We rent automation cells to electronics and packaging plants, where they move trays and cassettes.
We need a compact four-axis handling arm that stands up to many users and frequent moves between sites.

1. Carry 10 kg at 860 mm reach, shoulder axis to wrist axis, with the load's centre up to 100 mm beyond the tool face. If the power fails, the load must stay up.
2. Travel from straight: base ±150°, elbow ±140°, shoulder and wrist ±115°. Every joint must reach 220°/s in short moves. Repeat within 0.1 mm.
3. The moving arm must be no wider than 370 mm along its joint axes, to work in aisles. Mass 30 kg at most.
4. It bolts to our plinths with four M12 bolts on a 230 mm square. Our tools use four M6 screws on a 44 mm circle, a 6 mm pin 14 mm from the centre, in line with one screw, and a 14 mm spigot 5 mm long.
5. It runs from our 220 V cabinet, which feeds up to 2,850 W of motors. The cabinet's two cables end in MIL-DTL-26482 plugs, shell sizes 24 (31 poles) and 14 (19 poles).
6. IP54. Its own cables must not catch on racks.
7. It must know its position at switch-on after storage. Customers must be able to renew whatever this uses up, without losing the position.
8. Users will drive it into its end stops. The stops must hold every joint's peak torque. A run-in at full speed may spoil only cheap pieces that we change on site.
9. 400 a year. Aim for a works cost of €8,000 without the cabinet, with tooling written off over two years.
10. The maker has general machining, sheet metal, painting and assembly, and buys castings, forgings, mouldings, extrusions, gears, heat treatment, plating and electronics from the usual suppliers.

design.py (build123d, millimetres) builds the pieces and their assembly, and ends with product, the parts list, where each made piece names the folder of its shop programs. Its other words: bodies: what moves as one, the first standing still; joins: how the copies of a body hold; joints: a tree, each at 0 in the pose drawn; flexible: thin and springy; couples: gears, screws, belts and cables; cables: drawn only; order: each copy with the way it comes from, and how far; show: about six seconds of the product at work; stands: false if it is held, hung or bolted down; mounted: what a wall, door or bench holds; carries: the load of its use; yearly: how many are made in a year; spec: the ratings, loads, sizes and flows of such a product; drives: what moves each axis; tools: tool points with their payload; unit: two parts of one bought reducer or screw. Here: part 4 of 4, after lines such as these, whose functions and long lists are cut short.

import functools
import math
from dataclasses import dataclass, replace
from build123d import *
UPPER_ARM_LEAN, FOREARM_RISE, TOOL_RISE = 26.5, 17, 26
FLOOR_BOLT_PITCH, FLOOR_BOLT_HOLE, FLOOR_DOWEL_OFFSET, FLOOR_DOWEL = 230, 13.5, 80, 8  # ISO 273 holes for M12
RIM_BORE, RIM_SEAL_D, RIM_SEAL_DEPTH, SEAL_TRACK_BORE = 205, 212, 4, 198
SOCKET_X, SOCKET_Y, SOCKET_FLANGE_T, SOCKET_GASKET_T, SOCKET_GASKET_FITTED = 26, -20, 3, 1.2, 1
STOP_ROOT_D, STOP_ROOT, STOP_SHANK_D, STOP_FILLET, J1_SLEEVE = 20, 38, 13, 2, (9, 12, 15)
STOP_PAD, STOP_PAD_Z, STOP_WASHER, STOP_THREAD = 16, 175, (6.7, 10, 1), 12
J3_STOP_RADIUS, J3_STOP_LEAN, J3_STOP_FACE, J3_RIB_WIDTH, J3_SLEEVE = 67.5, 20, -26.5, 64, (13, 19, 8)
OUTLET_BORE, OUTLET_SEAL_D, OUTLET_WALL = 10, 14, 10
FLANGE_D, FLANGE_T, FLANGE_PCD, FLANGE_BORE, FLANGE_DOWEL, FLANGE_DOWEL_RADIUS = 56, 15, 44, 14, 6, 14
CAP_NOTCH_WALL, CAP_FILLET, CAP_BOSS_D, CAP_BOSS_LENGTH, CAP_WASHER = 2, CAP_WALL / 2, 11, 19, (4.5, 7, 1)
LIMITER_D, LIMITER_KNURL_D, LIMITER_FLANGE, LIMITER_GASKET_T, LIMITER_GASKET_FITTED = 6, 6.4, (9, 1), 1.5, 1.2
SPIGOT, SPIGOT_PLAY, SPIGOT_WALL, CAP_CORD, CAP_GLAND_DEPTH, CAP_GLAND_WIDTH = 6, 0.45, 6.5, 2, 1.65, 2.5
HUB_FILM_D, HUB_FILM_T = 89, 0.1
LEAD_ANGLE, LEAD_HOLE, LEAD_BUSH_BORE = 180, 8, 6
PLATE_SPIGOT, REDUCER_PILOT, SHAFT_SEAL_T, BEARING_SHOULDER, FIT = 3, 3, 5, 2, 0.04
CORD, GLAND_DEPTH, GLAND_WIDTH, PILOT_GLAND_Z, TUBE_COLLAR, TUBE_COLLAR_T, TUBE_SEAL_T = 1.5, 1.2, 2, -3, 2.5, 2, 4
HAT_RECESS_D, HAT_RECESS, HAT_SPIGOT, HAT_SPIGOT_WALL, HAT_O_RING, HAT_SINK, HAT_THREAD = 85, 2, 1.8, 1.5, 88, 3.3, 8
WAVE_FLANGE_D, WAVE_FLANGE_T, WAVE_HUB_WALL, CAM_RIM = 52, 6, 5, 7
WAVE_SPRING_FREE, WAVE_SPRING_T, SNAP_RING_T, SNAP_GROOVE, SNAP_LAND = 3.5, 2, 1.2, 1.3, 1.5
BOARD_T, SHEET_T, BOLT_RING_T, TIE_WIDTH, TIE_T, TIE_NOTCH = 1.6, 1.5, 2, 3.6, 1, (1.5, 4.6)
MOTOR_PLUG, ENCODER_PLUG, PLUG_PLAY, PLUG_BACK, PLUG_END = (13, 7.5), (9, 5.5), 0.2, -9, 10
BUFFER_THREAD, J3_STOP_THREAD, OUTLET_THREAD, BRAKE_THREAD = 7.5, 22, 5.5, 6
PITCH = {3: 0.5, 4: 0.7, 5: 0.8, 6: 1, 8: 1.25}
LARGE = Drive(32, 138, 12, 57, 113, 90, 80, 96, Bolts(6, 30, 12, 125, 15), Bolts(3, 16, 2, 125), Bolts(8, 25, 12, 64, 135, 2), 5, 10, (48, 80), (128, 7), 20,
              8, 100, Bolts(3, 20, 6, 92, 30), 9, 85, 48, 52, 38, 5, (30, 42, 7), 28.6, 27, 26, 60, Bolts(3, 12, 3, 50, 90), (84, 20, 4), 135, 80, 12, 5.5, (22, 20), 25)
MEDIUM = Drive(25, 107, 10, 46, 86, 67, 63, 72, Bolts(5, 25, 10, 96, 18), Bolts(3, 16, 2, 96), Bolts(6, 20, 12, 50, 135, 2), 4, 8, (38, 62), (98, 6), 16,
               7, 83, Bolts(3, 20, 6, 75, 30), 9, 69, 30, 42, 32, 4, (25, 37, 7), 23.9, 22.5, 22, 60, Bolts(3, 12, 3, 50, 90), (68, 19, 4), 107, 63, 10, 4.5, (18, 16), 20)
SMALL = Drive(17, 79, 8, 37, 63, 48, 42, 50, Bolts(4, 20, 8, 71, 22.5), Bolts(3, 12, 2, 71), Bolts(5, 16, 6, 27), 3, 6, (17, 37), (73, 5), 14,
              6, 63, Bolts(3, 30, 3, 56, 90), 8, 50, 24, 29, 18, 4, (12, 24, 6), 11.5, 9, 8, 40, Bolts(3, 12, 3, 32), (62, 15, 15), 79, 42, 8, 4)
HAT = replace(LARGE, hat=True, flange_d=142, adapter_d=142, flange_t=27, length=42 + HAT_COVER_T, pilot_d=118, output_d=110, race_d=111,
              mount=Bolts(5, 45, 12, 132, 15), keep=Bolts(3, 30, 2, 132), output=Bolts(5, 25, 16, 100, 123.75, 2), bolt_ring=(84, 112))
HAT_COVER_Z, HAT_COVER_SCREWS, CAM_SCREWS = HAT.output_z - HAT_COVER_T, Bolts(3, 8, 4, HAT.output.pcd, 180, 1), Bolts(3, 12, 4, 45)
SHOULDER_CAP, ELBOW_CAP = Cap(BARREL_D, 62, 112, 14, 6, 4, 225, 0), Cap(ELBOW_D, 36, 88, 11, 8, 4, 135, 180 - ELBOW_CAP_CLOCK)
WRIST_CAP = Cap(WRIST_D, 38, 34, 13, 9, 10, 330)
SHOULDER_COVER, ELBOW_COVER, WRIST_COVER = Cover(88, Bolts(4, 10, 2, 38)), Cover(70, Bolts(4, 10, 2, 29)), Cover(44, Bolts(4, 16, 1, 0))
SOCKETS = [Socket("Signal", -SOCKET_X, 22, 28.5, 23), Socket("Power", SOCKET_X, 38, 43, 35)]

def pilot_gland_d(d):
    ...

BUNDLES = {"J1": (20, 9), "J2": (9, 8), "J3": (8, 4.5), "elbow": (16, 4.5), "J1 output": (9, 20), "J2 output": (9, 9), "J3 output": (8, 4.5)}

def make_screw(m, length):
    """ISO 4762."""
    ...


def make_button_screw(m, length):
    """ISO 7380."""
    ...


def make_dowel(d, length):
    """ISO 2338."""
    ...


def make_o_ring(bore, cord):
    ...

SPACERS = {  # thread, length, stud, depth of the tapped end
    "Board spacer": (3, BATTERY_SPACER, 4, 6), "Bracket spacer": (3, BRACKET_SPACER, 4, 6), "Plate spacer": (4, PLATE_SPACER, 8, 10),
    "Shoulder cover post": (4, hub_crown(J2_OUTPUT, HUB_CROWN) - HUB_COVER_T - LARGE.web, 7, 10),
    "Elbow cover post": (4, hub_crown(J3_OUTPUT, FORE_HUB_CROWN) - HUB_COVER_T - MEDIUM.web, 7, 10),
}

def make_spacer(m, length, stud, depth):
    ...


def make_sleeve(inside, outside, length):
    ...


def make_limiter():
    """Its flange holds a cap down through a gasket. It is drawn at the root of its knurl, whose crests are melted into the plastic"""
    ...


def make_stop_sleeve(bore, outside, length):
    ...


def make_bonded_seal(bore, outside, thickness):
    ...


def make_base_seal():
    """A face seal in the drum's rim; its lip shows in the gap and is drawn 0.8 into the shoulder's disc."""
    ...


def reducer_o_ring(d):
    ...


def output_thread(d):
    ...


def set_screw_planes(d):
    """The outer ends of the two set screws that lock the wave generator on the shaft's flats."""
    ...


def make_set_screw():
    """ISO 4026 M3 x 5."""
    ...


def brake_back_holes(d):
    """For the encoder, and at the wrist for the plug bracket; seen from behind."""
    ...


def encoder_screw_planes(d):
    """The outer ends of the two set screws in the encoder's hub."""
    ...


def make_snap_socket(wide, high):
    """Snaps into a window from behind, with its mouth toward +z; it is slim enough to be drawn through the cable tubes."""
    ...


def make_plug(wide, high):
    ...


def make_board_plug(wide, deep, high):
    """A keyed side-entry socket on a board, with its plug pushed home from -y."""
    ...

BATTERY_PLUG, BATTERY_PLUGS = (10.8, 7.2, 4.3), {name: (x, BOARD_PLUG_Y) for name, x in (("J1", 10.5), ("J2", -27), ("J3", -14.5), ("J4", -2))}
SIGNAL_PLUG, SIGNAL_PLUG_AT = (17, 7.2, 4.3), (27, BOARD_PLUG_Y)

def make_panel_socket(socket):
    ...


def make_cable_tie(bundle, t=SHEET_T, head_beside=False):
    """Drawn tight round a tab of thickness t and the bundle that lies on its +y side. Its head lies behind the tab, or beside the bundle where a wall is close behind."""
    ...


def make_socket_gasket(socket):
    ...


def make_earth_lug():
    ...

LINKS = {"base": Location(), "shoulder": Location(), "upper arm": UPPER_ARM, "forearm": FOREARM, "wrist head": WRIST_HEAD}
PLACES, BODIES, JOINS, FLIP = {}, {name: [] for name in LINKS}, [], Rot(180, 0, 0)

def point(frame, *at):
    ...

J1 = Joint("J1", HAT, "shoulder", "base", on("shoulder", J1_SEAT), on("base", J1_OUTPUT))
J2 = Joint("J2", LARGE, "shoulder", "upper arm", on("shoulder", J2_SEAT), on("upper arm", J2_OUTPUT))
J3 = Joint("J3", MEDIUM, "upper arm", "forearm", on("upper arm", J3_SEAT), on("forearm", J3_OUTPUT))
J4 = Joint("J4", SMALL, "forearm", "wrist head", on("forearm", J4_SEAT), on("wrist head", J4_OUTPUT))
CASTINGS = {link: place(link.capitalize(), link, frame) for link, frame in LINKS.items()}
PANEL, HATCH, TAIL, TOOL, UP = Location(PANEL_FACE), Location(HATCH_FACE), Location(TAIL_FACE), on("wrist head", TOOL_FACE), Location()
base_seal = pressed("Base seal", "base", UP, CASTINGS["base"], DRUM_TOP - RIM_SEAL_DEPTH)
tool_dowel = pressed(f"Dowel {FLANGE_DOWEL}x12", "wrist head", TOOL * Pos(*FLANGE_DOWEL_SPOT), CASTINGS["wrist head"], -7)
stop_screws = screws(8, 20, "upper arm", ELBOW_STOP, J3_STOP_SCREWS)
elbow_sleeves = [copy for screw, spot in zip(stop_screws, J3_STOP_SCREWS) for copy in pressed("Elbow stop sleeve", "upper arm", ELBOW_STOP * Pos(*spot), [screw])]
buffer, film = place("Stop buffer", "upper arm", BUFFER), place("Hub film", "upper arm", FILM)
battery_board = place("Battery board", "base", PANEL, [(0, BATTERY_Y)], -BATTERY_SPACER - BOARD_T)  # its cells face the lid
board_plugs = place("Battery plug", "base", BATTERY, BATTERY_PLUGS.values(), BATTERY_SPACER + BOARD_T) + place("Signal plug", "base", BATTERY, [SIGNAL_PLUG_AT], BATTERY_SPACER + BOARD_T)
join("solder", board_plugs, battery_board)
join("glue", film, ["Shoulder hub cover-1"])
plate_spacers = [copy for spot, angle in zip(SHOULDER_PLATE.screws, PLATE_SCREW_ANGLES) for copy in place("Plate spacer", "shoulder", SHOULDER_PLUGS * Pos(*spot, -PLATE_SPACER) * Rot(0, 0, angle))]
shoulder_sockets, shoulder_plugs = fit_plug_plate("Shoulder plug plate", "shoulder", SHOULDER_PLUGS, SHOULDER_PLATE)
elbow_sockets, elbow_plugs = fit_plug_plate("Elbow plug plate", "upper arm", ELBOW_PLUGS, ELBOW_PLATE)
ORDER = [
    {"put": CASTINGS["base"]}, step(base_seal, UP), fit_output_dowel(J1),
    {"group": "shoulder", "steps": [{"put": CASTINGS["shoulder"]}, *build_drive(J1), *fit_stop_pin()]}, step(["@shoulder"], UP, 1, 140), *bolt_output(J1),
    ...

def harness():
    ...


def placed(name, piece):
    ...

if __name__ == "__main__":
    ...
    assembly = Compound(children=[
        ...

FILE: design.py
        *placed("Pilot O-ring 17", make_o_ring(int(pilot_gland_d(SMALL)), CORD)),  # Pilot O-ring 17
        *placed("Shoulder cap O-ring", make_o_ring(int(SHOULDER_CAP.gland_d), CAP_CORD)),  # Shoulder cap O-ring
        *placed("Elbow cap O-ring", make_o_ring(int(ELBOW_CAP.gland_d), CAP_CORD)),  # Elbow cap O-ring
        *placed("Wrist cap O-ring", make_o_ring(int(WRIST_CAP.gland_d), CAP_CORD)),  # Wrist cap O-ring
        *placed("Shoulder hub cover O-ring", make_o_ring(SHOULDER_COVER.gland_d, CORD)),  # Shoulder hub cover O-ring
        *placed("Elbow hub cover O-ring", make_o_ring(ELBOW_COVER.gland_d, CORD)),  # Elbow hub cover O-ring
        *placed("Wrist hub cover O-ring", make_o_ring(WRIST_COVER.gland_d, CORD)),  # Wrist hub cover O-ring
        *placed("Outlet O-ring", make_o_ring(OUTLET_SEAL_D - 2 * CORD, CORD)),  # Outlet O-ring
        *placed("Hub film", make_sleeve(0, HUB_FILM_D, HUB_FILM_T)),  # Hub film
        *placed("Sealing washer M4", make_bonded_seal(*CAP_WASHER)),  # Sealing washer M4
        *placed("Sealing washer M6", make_bonded_seal(*STOP_WASHER)),  # Sealing washer M6
        *placed("Compression limiter", make_limiter()),  # Compression limiter
        *placed("Limiter gasket", make_sleeve(LIMITER_D, LIMITER_FLANGE[0], LIMITER_GASKET_T)),  # Limiter gasket
        *placed("Base stop sleeve", make_stop_sleeve(*J1_SLEEVE)),  # Base stop sleeve
        *placed("Elbow stop sleeve", make_stop_sleeve(*J3_SLEEVE)),  # Elbow stop sleeve
        *placed("Cable tie J1", make_cable_tie("J1", head_beside=True)),  # Cable tie J1
        *placed("Cable tie J2", make_cable_tie("J2")),  # Cable tie J2
        *placed("Cable tie J3", make_cable_tie("J3")),  # Cable tie J3
        *placed("Cable tie elbow", make_cable_tie("elbow", head_beside=True)),  # Cable tie elbow
        *placed("Cable tie J1 output", make_cable_tie("J1 output", BOLT_RING_T)),  # Cable tie J1 output
        *placed("Cable tie J2 output", make_cable_tie("J2 output", BOLT_RING_T)),  # Cable tie J2 output
        *placed("Cable tie J3 output", make_cable_tie("J3 output", BOLT_RING_T)),  # Cable tie J3 output
        *placed("Signal socket gasket", make_socket_gasket(SOCKETS[0])),  # Signal socket gasket
        *placed("Power socket gasket", make_socket_gasket(SOCKETS[1])),  # Power socket gasket
        *placed("Base seal", make_base_seal()),  # Base seal
        *placed("Motor socket", make_snap_socket(*MOTOR_PLUG)),  # Motor socket
        *placed("Motor plug", make_plug(*MOTOR_PLUG)),  # Motor plug
        *placed("Encoder socket", make_snap_socket(*ENCODER_PLUG)),  # Encoder socket
        *placed("Encoder plug", make_plug(*ENCODER_PLUG)),  # Encoder plug
        *placed("Battery plug", make_board_plug(*BATTERY_PLUG)),  # Battery plug
        *placed("Signal plug", make_board_plug(*SIGNAL_PLUG)),  # Signal plug
        *placed("Power socket", make_panel_socket(SOCKETS[1])),  # Power socket
        *placed("Signal socket", make_panel_socket(SOCKETS[0])),  # Signal socket
        *placed("Earth lug", make_earth_lug()),  # Earth lug
        *placed("Board spacer", make_spacer(*SPACERS["Board spacer"])),  # Board spacer
        *placed("Bracket spacer", make_spacer(*SPACERS["Bracket spacer"])),  # Bracket spacer
        *placed("Plate spacer", make_spacer(*SPACERS["Plate spacer"])),  # Plate spacer
        *placed("Shoulder cover post", make_spacer(*SPACERS["Shoulder cover post"])),  # Shoulder cover post
        *placed("Elbow cover post", make_spacer(*SPACERS["Elbow cover post"])),  # Elbow cover post
        *placed("Dowel 3x12", make_dowel(3, 12)),  # Dowel 3x12
        *placed("Dowel 4x12", make_dowel(4, 12)),  # Dowel 4x12
        *placed("Dowel 5x12", make_dowel(5, 12)),  # Dowel 5x12
        *placed("Dowel 6x12", make_dowel(6, 12)),  # Dowel 6x12
        *placed("Screw M3x5", make_screw(3, 5)),  # Screw M3x5
        *placed("Screw M3x8", make_screw(3, 8)),  # Screw M3x8
        *placed("Screw M3x12", make_screw(3, 12)),  # Screw M3x12
        *placed("Screw M3x16", make_screw(3, 16)),  # Screw M3x16
        *placed("Screw M3x20", make_screw(3, 20)),  # Screw M3x20
        *placed("Screw M3x30", make_screw(3, 30)),  # Screw M3x30
        *placed("Screw M4x5", make_screw(4, 5)),  # Screw M4x5
        *placed("Screw M4x10", make_screw(4, 10)),  # Screw M4x10
        *placed("Screw M4x16", make_screw(4, 16)),  # Screw M4x16
        *placed("Screw M4x20", make_screw(4, 20)),  # Screw M4x20
        *placed("Screw M5x16", make_screw(5, 16)),  # Screw M5x16
        *placed("Screw M5x25", make_screw(5, 25)),  # Screw M5x25
        *placed("Screw M5x45", make_screw(5, 45)),  # Screw M5x45
        *placed("Screw M6x20", make_screw(6, 20)),  # Screw M6x20
        *placed("Screw M6x30", make_screw(6, 30)),  # Screw M6x30
        *placed("Screw M8x20", make_screw(8, 20)),  # Screw M8x20
        *placed("Screw M8x25", make_screw(8, 25)),  # Screw M8x25
        *placed("Set screw M3x5", make_set_screw()),  # Set screw M3x5
        *placed("Button screw M3x6", make_button_screw(3, 6)),  # Button screw M3x6
        *placed("Button screw M4x10", make_button_screw(4, 10)),  # Button screw M4x10
        *placed("Button screw M4x16", make_button_screw(4, 16)),  # Button screw M4x16
        *placed("Button screw M6x16", make_button_screw(6, 16)),  # Button screw M6x16
    ])


def made(name, material, finish, **more):
    return {name: {"folder": name.lower().replace(" ", "_"), "material": material, "finish": finish, **more}}


def thread(m, x, y, start, end, male=False):
    return {"male": male, "d": m, "pitch": PITCH[m], "from": [x, y, start], "to": [x, y, end]}


def radial_threads(planes):
    return [{"male": False, "d": 3, "pitch": PITCH[3], "from": list(p.origin), "to": list(p.offset(-5).origin)} for p in planes]


def reducer_pieces(d, ratio, tilt, grams):
    """A reducer, and the made pieces that are sized to it."""
    n, kind = d.name, "hat type with output cover and" if d.hat else "cup type with"
    reducer = f"strain wave reducer size {d.size}, {ratio}:1, {kind} crossed-roller bearing {d.race_d} for {tilt} N m of tilt"
    part, set_threads, face = {"bought": reducer, "material": "steel", "finish": "steel"}, radial_threads(set_screw_planes(d)), HAT_COVER_Z if d.hat else d.output_z
    output_threads = [thread(d.output.m, x, y, face, d.output_z - output_thread(d)) for x, y in d.output.spots]
    cover_threads = [thread(HAT_COVER_SCREWS.m, x, y, face, face - HAT_THREAD) for x, y in HAT_COVER_SCREWS.spots] if d.hat else []
    pieces = {
        **made(f"Motor housing {n}", "aluminium 6061-T6", "aluminium"), **made(f"Bolt ring {n}", "structural steel S355", "zinc steel"), **(made(f"Cable tube {n}", "alloy steel 42CrMo4", "chrome") if d.tube else {}),
        f"Reducer case {n}": {"bought": reducer, "material": "steel", "finish": "blackened steel", "grams": grams[0]},
        f"Reducer output {n}": {**part, "grams": grams[1], "threads": output_threads + cover_threads},
        f"Wave generator {n}": {**part, "grams": grams[2], **({} if d.hat else {"threads": set_threads})},
        f"Reducer O-ring {n}": {"bought": f"ORING {reducer_o_ring(d)}x{CORD}"},
    }
    if d.hat:
        cam_threads = [thread(CAM_SCREWS.m, x, y, d.cam_back, d.cam_back - WAVE_FLANGE_T) for x, y in CAM_SCREWS.spots]
        pieces |= {f"Wave generator hub {n}": {**part, "grams": grams[3], "threads": set_threads + cam_threads},
                   f"Reducer cover {n}": {**part, "grams": grams[4]}, f"Reducer cover O-ring {n}": {"bought": f"ORING {HAT_O_RING}x{CORD}"}}
    return pieces


def drive_pieces(d, motor, brake, bearing, grams):
    # Brakes are ordered with this flange and lead channel
    n, seal = d.size, {"material": "rubber FKM", "finish": "black rubber"}
    motor, brake = f"frameless servo motor {motor}, potted, with thermal protector", f"spring-applied brake 24 V {brake}"
    encoder = f"inductive absolute kit encoder {d.encoder_d} x {d.encoder_seat}, 19 bit and 16 bit of turns, 8000 rpm also on its 3 V backup, 5 V 100 mA, RS-485"
    pieces = {
        **made(f"Bearing plate {n}", "aluminium 6061-T6", "aluminium"), **made(f"Motor shaft {n}", "steel C45", "blackened steel"),
        f"Stator {n}": {"bought": motor, "material": "steel", "finish": "copper", "grams": grams[0]},
        f"Rotor {n}": {"bought": motor, "material": "steel", "finish": "steel", "grams": grams[1]},
        f"Brake {n}": {"bought": brake, "material": "steel", "finish": "zinc steel", "grams": grams[2], "threads": [thread(3, x, -y, d.brake_back, d.brake_back + BRAKE_THREAD) for x, y in brake_back_holes(d)]},
        f"Brake disc {n}": {"bought": brake, "material": "steel", "finish": "blackened steel", "grams": grams[3]},
        f"Encoder ring {n}": {"bought": encoder, "material": "aluminium", "finish": "aluminium", "grams": grams[4], "threads": radial_threads(encoder_screw_planes(d))},
        f"Encoder case {n}": {"bought": encoder, "material": "aluminium", "finish": "dark grey paint", "grams": grams[5]},
        f"Bearing {n} inner ring": {"bought": bearing, "material": "steel", "finish": "steel"}, f"Bearing {n} outer ring": {"bought": bearing, "material": "steel", "finish": "steel"},
        f"Wave spring {n}": {"bought": f"bearing preload wave washer {d.bearing[1]}, free height {WAVE_SPRING_FREE}, fitted {WAVE_SPRING_T}", "material": "spring steel", "finish": "blackened steel"},
        f"Snap ring {n}": {"bought": f"snap ring without lugs for shaft {d.bearing[0]} x {SNAP_RING_T}", "material": "spring steel", "finish": "blackened steel", "flexible": True},
        f"Lead bush {n}": {"bought": f"cable bush {LEAD_HOLE} x {LEAD_BUSH_BORE} x {d.plate_t + PLATE_SPIGOT}", "material": "silicone", "finish": "black rubber"},
        f"Shaft seal {n}": {"bought": f"rotary shaft seal {d.bearing[0]} x {d.bearing[0] + 10} x {SHAFT_SEAL_T}", **seal},
        f"Joint seal {n}": {"bought": f"rotary shaft seal {d.nose_d} x {d.lip_seal[0]} x {d.lip_seal[1]}, made to size", **seal},
        f"Pilot O-ring {n}": {"bought": f"ORING {int(pilot_gland_d(d))}x{CORD}"},
    }
    if d.tube:
        pieces |= {f"Tube seal {n}": {"bought": f"rotary shaft seal {d.track_d} x {d.track_d + 8} x {TUBE_SEAL_T}", **seal},
                   f"Tube O-ring {n}": {"bought": f"ORING {d.track_d}x{CORD}"}, f"Tube bush {n}": {"bought": f"slit push-in cable bush for a {d.tube[1]} bore", "material": "TPU", "finish": "black rubber"}}
    return pieces


WHITE, PLUG = "white paint", {"material": "PA6", "finish": "black plastic"}
MOTOR_CONNECTOR, ENCODER_CONNECTOR = "Micro-Fit+ 8-pole panel-mount connector pair, 600 V 13 A", "latching 6-pole panel-mount connector pair, 2 mm pitch, 3 A"
ELBOW_BEND, WRIST_BEND = 90 - FOREARM_RISE + UPPER_ARM_LEAN, FOREARM_RISE - TOOL_RISE
# The ranges are the controller's; urethane buffers meet 1 degree beyond them at J1 and J2, and about 5 at J3.
# J1 and J2 give 3.7 N m x 80 x 0.7 = 207 N m without end, and their reducers bear a mean of 217. Peaks are the reducers', to which the amplifiers are set.
# At J2's peak with 10 kg, J1's bearing takes 490 N m of tilt, of the 580 that it is rated for. With its flexspline held, J1's 80:1 unit turns 81 to 1.
AXES = [  # joint, parent, child, axis, range from the pose as drawn, rotor turns a turn, rated and peak N m, degrees a second
    (J1, "base", "shoulder", [0, 0, 1], [-170, 170], -81, 200, 395, 220),
    (J2, "shoulder", "upper arm", [0, 1, 0], [UPPER_ARM_LEAN - 115, UPPER_ARM_LEAN + 115], -80, 200, 395, 220),
    (J3, "upper arm", "forearm", [0, 1, 0], [-140 - ELBOW_BEND, 140 - ELBOW_BEND], -100, 87, 204, 320),
    (J4, "forearm", "wrist head", [0, 1, 0], [-130 - WRIST_BEND, 130 - WRIST_BEND], -80, 29, 56, 380),
]

product = {
    "name": "Four-axis handling robot, 10 kg, 860 mm",
    "yearly": 400,
    "pieces": {
        **{k: v for link in LINKS for k, v in made(link.capitalize(), "aluminium A356", WHITE).items()},  # treated to T6 before milling
        **made("Tool flange", "steel C45", "blackened steel"),
        **made("Shoulder cap", "PC-ABS V0", WHITE), **made("Elbow cap", "PC-ABS V0", WHITE), **made("Wrist cap", "PC-ABS V0", WHITE),
        **made("Shoulder hub cover", "aluminium 6061-T6", WHITE), **made("Elbow hub cover", "aluminium 6061-T6", WHITE), **made("Wrist hub cover", "aluminium 6061-T6", WHITE),
        **made("Panel", "aluminium 5052-H32", WHITE), **made("Panel gasket", "foam", "black rubber"),
        **made("Battery lid", "aluminium 5052-H32", WHITE), **made("Battery lid gasket", "foam", "black rubber"),
        **made("Cable plate", "aluminium 5052-H32", WHITE),
        **made("Bottom cover", "galvanised steel DX51D", "zinc steel"), **made("Bottom gasket", "foam", "black rubber"),
        **made("Outlet cover", "aluminium 5052-H32", WHITE), **made("Stop pin", "alloy steel 42CrMo4", "blackened steel"), **made("Stop buffer", "TPU", "white plastic"),
        **made("Battery board", "FR4", "green plastic"), **made("Plug bracket", "galvanised steel DX51D", "zinc steel"),
        **made("Shoulder plug plate", "galvanised steel DX51D", "zinc steel"), **made("Elbow plug plate", "galvanised steel DX51D", "zinc steel"),
        **reducer_pieces(HAT, 80, 580, (1350, 1000, 270, 180, 350)), **reducer_pieces(LARGE, 80, 430, (1750, 1100, 350)), **reducer_pieces(MEDIUM, 100, 200, (820, 510, 170)), **reducer_pieces(SMALL, 80, 85, (410, 210, 60)),
        **drive_pieces(LARGE, "85 x 36, 220 V 1150 W, 3.7 N m, 11 peak", "5 N m 18 W", "ball bearing 6806-2Z 30 x 42 x 7", (960, 260, 520, 50, 9, 35)),
        **drive_pieces(MEDIUM, "69 x 18, 220 V 400 W, 1.3 N m, 3.9 peak", "2 N m 10 W", "BEARING 6805", (340, 80, 350, 30, 8, 38)),
        **drive_pieces(SMALL, "50 x 12, 220 V 150 W, 0.5 N m, 1.5 peak", "0.6 N m 6 W", "BEARING 6901", (130, 35, 230, 15, 4, 20)),
        **{f"{name} cap O-ring": {"bought": f"ORING {int(cap.gland_d)}x{CAP_CORD}"} for name, cap in (("Shoulder", SHOULDER_CAP), ("Elbow", ELBOW_CAP), ("Wrist", WRIST_CAP))},
        **{f"{name} hub cover O-ring": {"bought": f"ORING {cover.gland_d}x{CORD}"} for name, cover in (("Shoulder", SHOULDER_COVER), ("Elbow", ELBOW_COVER), ("Wrist", WRIST_COVER))},
        "Outlet O-ring": {"bought": f"ORING {OUTLET_SEAL_D - 2 * CORD:g}x{CORD}"},
        "Hub film": {"bought": f"self-adhesive polyester film disc {HUB_FILM_D} x {HUB_FILM_T}", "material": "PET", "finish": WHITE},
        "Compression limiter": {"bought": f"flanged heat-set compression limiter for M4, knurl {LIMITER_KNURL_D} for a {LIMITER_D} hole, flange {LIMITER_FLANGE[0]}", "material": "brass", "finish": "brass"},
        "Limiter gasket": {"bought": f"flat gasket {LIMITER_D} x {LIMITER_FLANGE[0]} x {LIMITER_GASKET_T}, 70 Shore A", "material": "silicone", "finish": "white plastic"},
        **{f"{name} stop sleeve": {"bought": "urethane sleeve {} x {} x {}, 90 Shore A".format(*size), "material": "TPU", "finish": "white plastic"} for name, size in (("Base", J1_SLEEVE), ("Elbow", J3_SLEEVE))},
        **{f"Sealing washer M{m}": {"bought": "bonded seal M{}, {} x {} x {}".format(m, *size), "material": "rubber NBR", "finish": "zinc steel"} for m, size in ((4, CAP_WASHER), (6, STOP_WASHER))},
        **{f"Cable tie {name}": {"bought": f"cable tie 100 x {TIE_WIDTH}", "material": "PA6", "finish": "white plastic", "flexible": True} for name in BUNDLES},
        **{f"{s.name} socket gasket": {"bought": f"flange gasket {s.flange} x {s.flange} x {SOCKET_GASKET_T} for a round socket", "material": "rubber CR", "finish": "black rubber"} for s in SOCKETS},
        "Base seal": {"bought": f"axial lip seal {RIM_SEAL_D}, made to size", "material": "rubber NBR", "finish": "black rubber"},
        "Motor socket": {"bought": MOTOR_CONNECTOR, "grams": 3, **PLUG}, "Motor plug": {"bought": MOTOR_CONNECTOR, "grams": 2, **PLUG},
        "Encoder socket": {"bought": ENCODER_CONNECTOR, "grams": 1, **PLUG}, "Encoder plug": {"bought": ENCODER_CONNECTOR, "grams": 1, **PLUG},
        **{f"{name} plug": {"bought": f"JST GH {poles}-pole side-entry socket with plug", "material": "PA6", "finish": "white plastic", "grams": 1} for name, poles in (("Battery", 6), ("Signal", 11))},
        "Power socket": {"bought": "MS3112E24-31P flange socket, 31 poles, 600 V 13 A, sealed", "material": "aluminium", "finish": "zinc steel", "grams": 60},
        "Signal socket": {"bought": "MS3112E14-19P flange socket, 19 poles, 7.5 A, sealed", "material": "aluminium", "finish": "zinc steel", "grams": 20},
        "Earth lug": {"bought": "serrated ring terminal M4, 0.75 to 1.5 mm2", "material": "copper", "finish": "steel", "grams": 1},
        **{name: {"bought": f"hex spacer M{m} x {length:g}, male-female", "material": "brass", "finish": "brass", "threads": [thread(m, 0, 0, 0, -stud, True), thread(m, 0, 0, length, length - depth)]}
           for name, (m, length, stud, depth) in SPACERS.items()},
        **{name: {"bought": "ISO2338 " + name.split()[1]} for name in PLACES if name.startswith("Dowel")},
        **{name: {"bought": "ISO4762 " + name.split()[1]} for name in PLACES if name.startswith("Screw")},
        **{name: {"bought": "ISO7380 " + name.split()[2]} for name in PLACES if name.startswith("Button screw")},
        "Set screw M3x5": {"bought": "ISO4026 M3x5"},
    },
    "bodies": BODIES,
    "joins": JOINS,
    "joints": [joint for j, parent, child, axis, span, *_ in AXES for joint in (
        {"name": j.name, "type": "hinge", "on": parent, "moves": child, "at": list(j.output.position), "axis": axis, "range": span},
        {"name": f"{j.name} rotor", "type": "hinge", "on": j.carrier, "moves": f"{j.name} rotor", "at": list(j.seat.position), "axis": axis})],
    "couples": [{"follows": f"{j.name} rotor", "drive": j.name, "ratio": ratio, "between": j.wave + j.spline, "unit": True} for j, _, _, _, _, ratio, *_ in AXES],
    "drives": [{"joint": j.name, "by": j.stator + j.rotor, "rated": rated, "peak": peak, "speed": speed, "brake": True} for j, *_, rated, peak, speed in AXES],
    "tools": [{"on": "Tool flange-1", "at": list(point(TOOL, 0, 0, FLANGE_T)), "payload_kg": 10}],

    # Supply: everything comes from the controller's cabinet, which holds the fuses, the servo amplifiers, the brake outputs, the stop button and the safe torque-off circuit.
    #   220 V three-phase from one amplifier a joint, by the power socket and that joint's orange cable to its motor plug, then by the black lead to the stator:
    #     J1 and J2 5.9 A, 11.3 A peak, on 0.75 mm2; J3 2.4 A, 7 A peak, and J4 1 A, 3 A peak, on 0.5 mm2. The stop button takes the torque off all four and drops the brakes.
    #   24 V, 2.2 A in all, from one brake output a joint, by a core of the same cable and the grey lead to the brake's coil. Each winding's thermal protector
    #     is read by its amplifier through one more core, and stops it when hot. Brake and protector share the seventh core as their 0 V; the plugs' eighth pole takes the screen.
    #   The power socket has 4 x 7 cores and two earth wires on its 31 poles; the screens end on the last.
    #   5 V, 0.4 A in all, and one RS-485 pair a joint, by 10 of the signal socket's 19 poles to the battery board, and from there by each joint's green cable to its encoder.
    #   The green cables' screens pass each encoder plug on its sixth pole, and end on the board's screen net, which its four brass spacers bond to the earthed panel;
    #     the signal socket's eleventh pole takes it on to the outside cable's screen. The encoders' 0 V meets it only through 1 Mohm and 4.7 nF.
    #   3 V, some 100 uA, from the battery board's cells by a core of each green cable, keeps the encoders counting turns.
    #   Earth goes from the power socket by yellow wires to the lugs on the base and the panel, and by a core of each orange cable to its motor plug;
    #     from there the black lead takes it to the stator, and a yellow wire to the lug on the shoulder, the upper arm or the forearm. The wrist head holds nothing electric.
    "cables": harness(),
    "order": ORDER,
    "show": [
        {"move": {"J1": -90, "J2": 45, "J3": -20, "J4": 85}, "seconds": 1.2},
        {"move": {"J1": -90, "J2": 75, "J3": -5, "J4": 46}, "seconds": 0.7},
        {"move": {"J1": -90, "J2": 40, "J3": -10, "J4": 86}, "seconds": 0.7},
        {"move": {"J1": 90, "J2": 40, "J3": -10, "J4": 86}, "seconds": 1.6},
        {"move": {"J1": 90, "J2": 88, "J3": -45, "J4": 73}, "seconds": 0.8},
        {"move": {"J1": 0, "J2": 0, "J3": 0, "J4": 0}, "seconds": 1.3},
    ],
    "stands": False,
    "mounted": ["Base-1"],
    "carries": [{"on": ["Tool flange-1"], "newtons": 98}],
    "spec": {"grams": 30000, "volts": 220, "watts": 2850, "ip": 54, "mates": [["Tool flange-1", f"PCD {FLANGE_PCD}"], ["Base-1", f"holes {FLOOR_BOLT_PITCH}"]]},
}
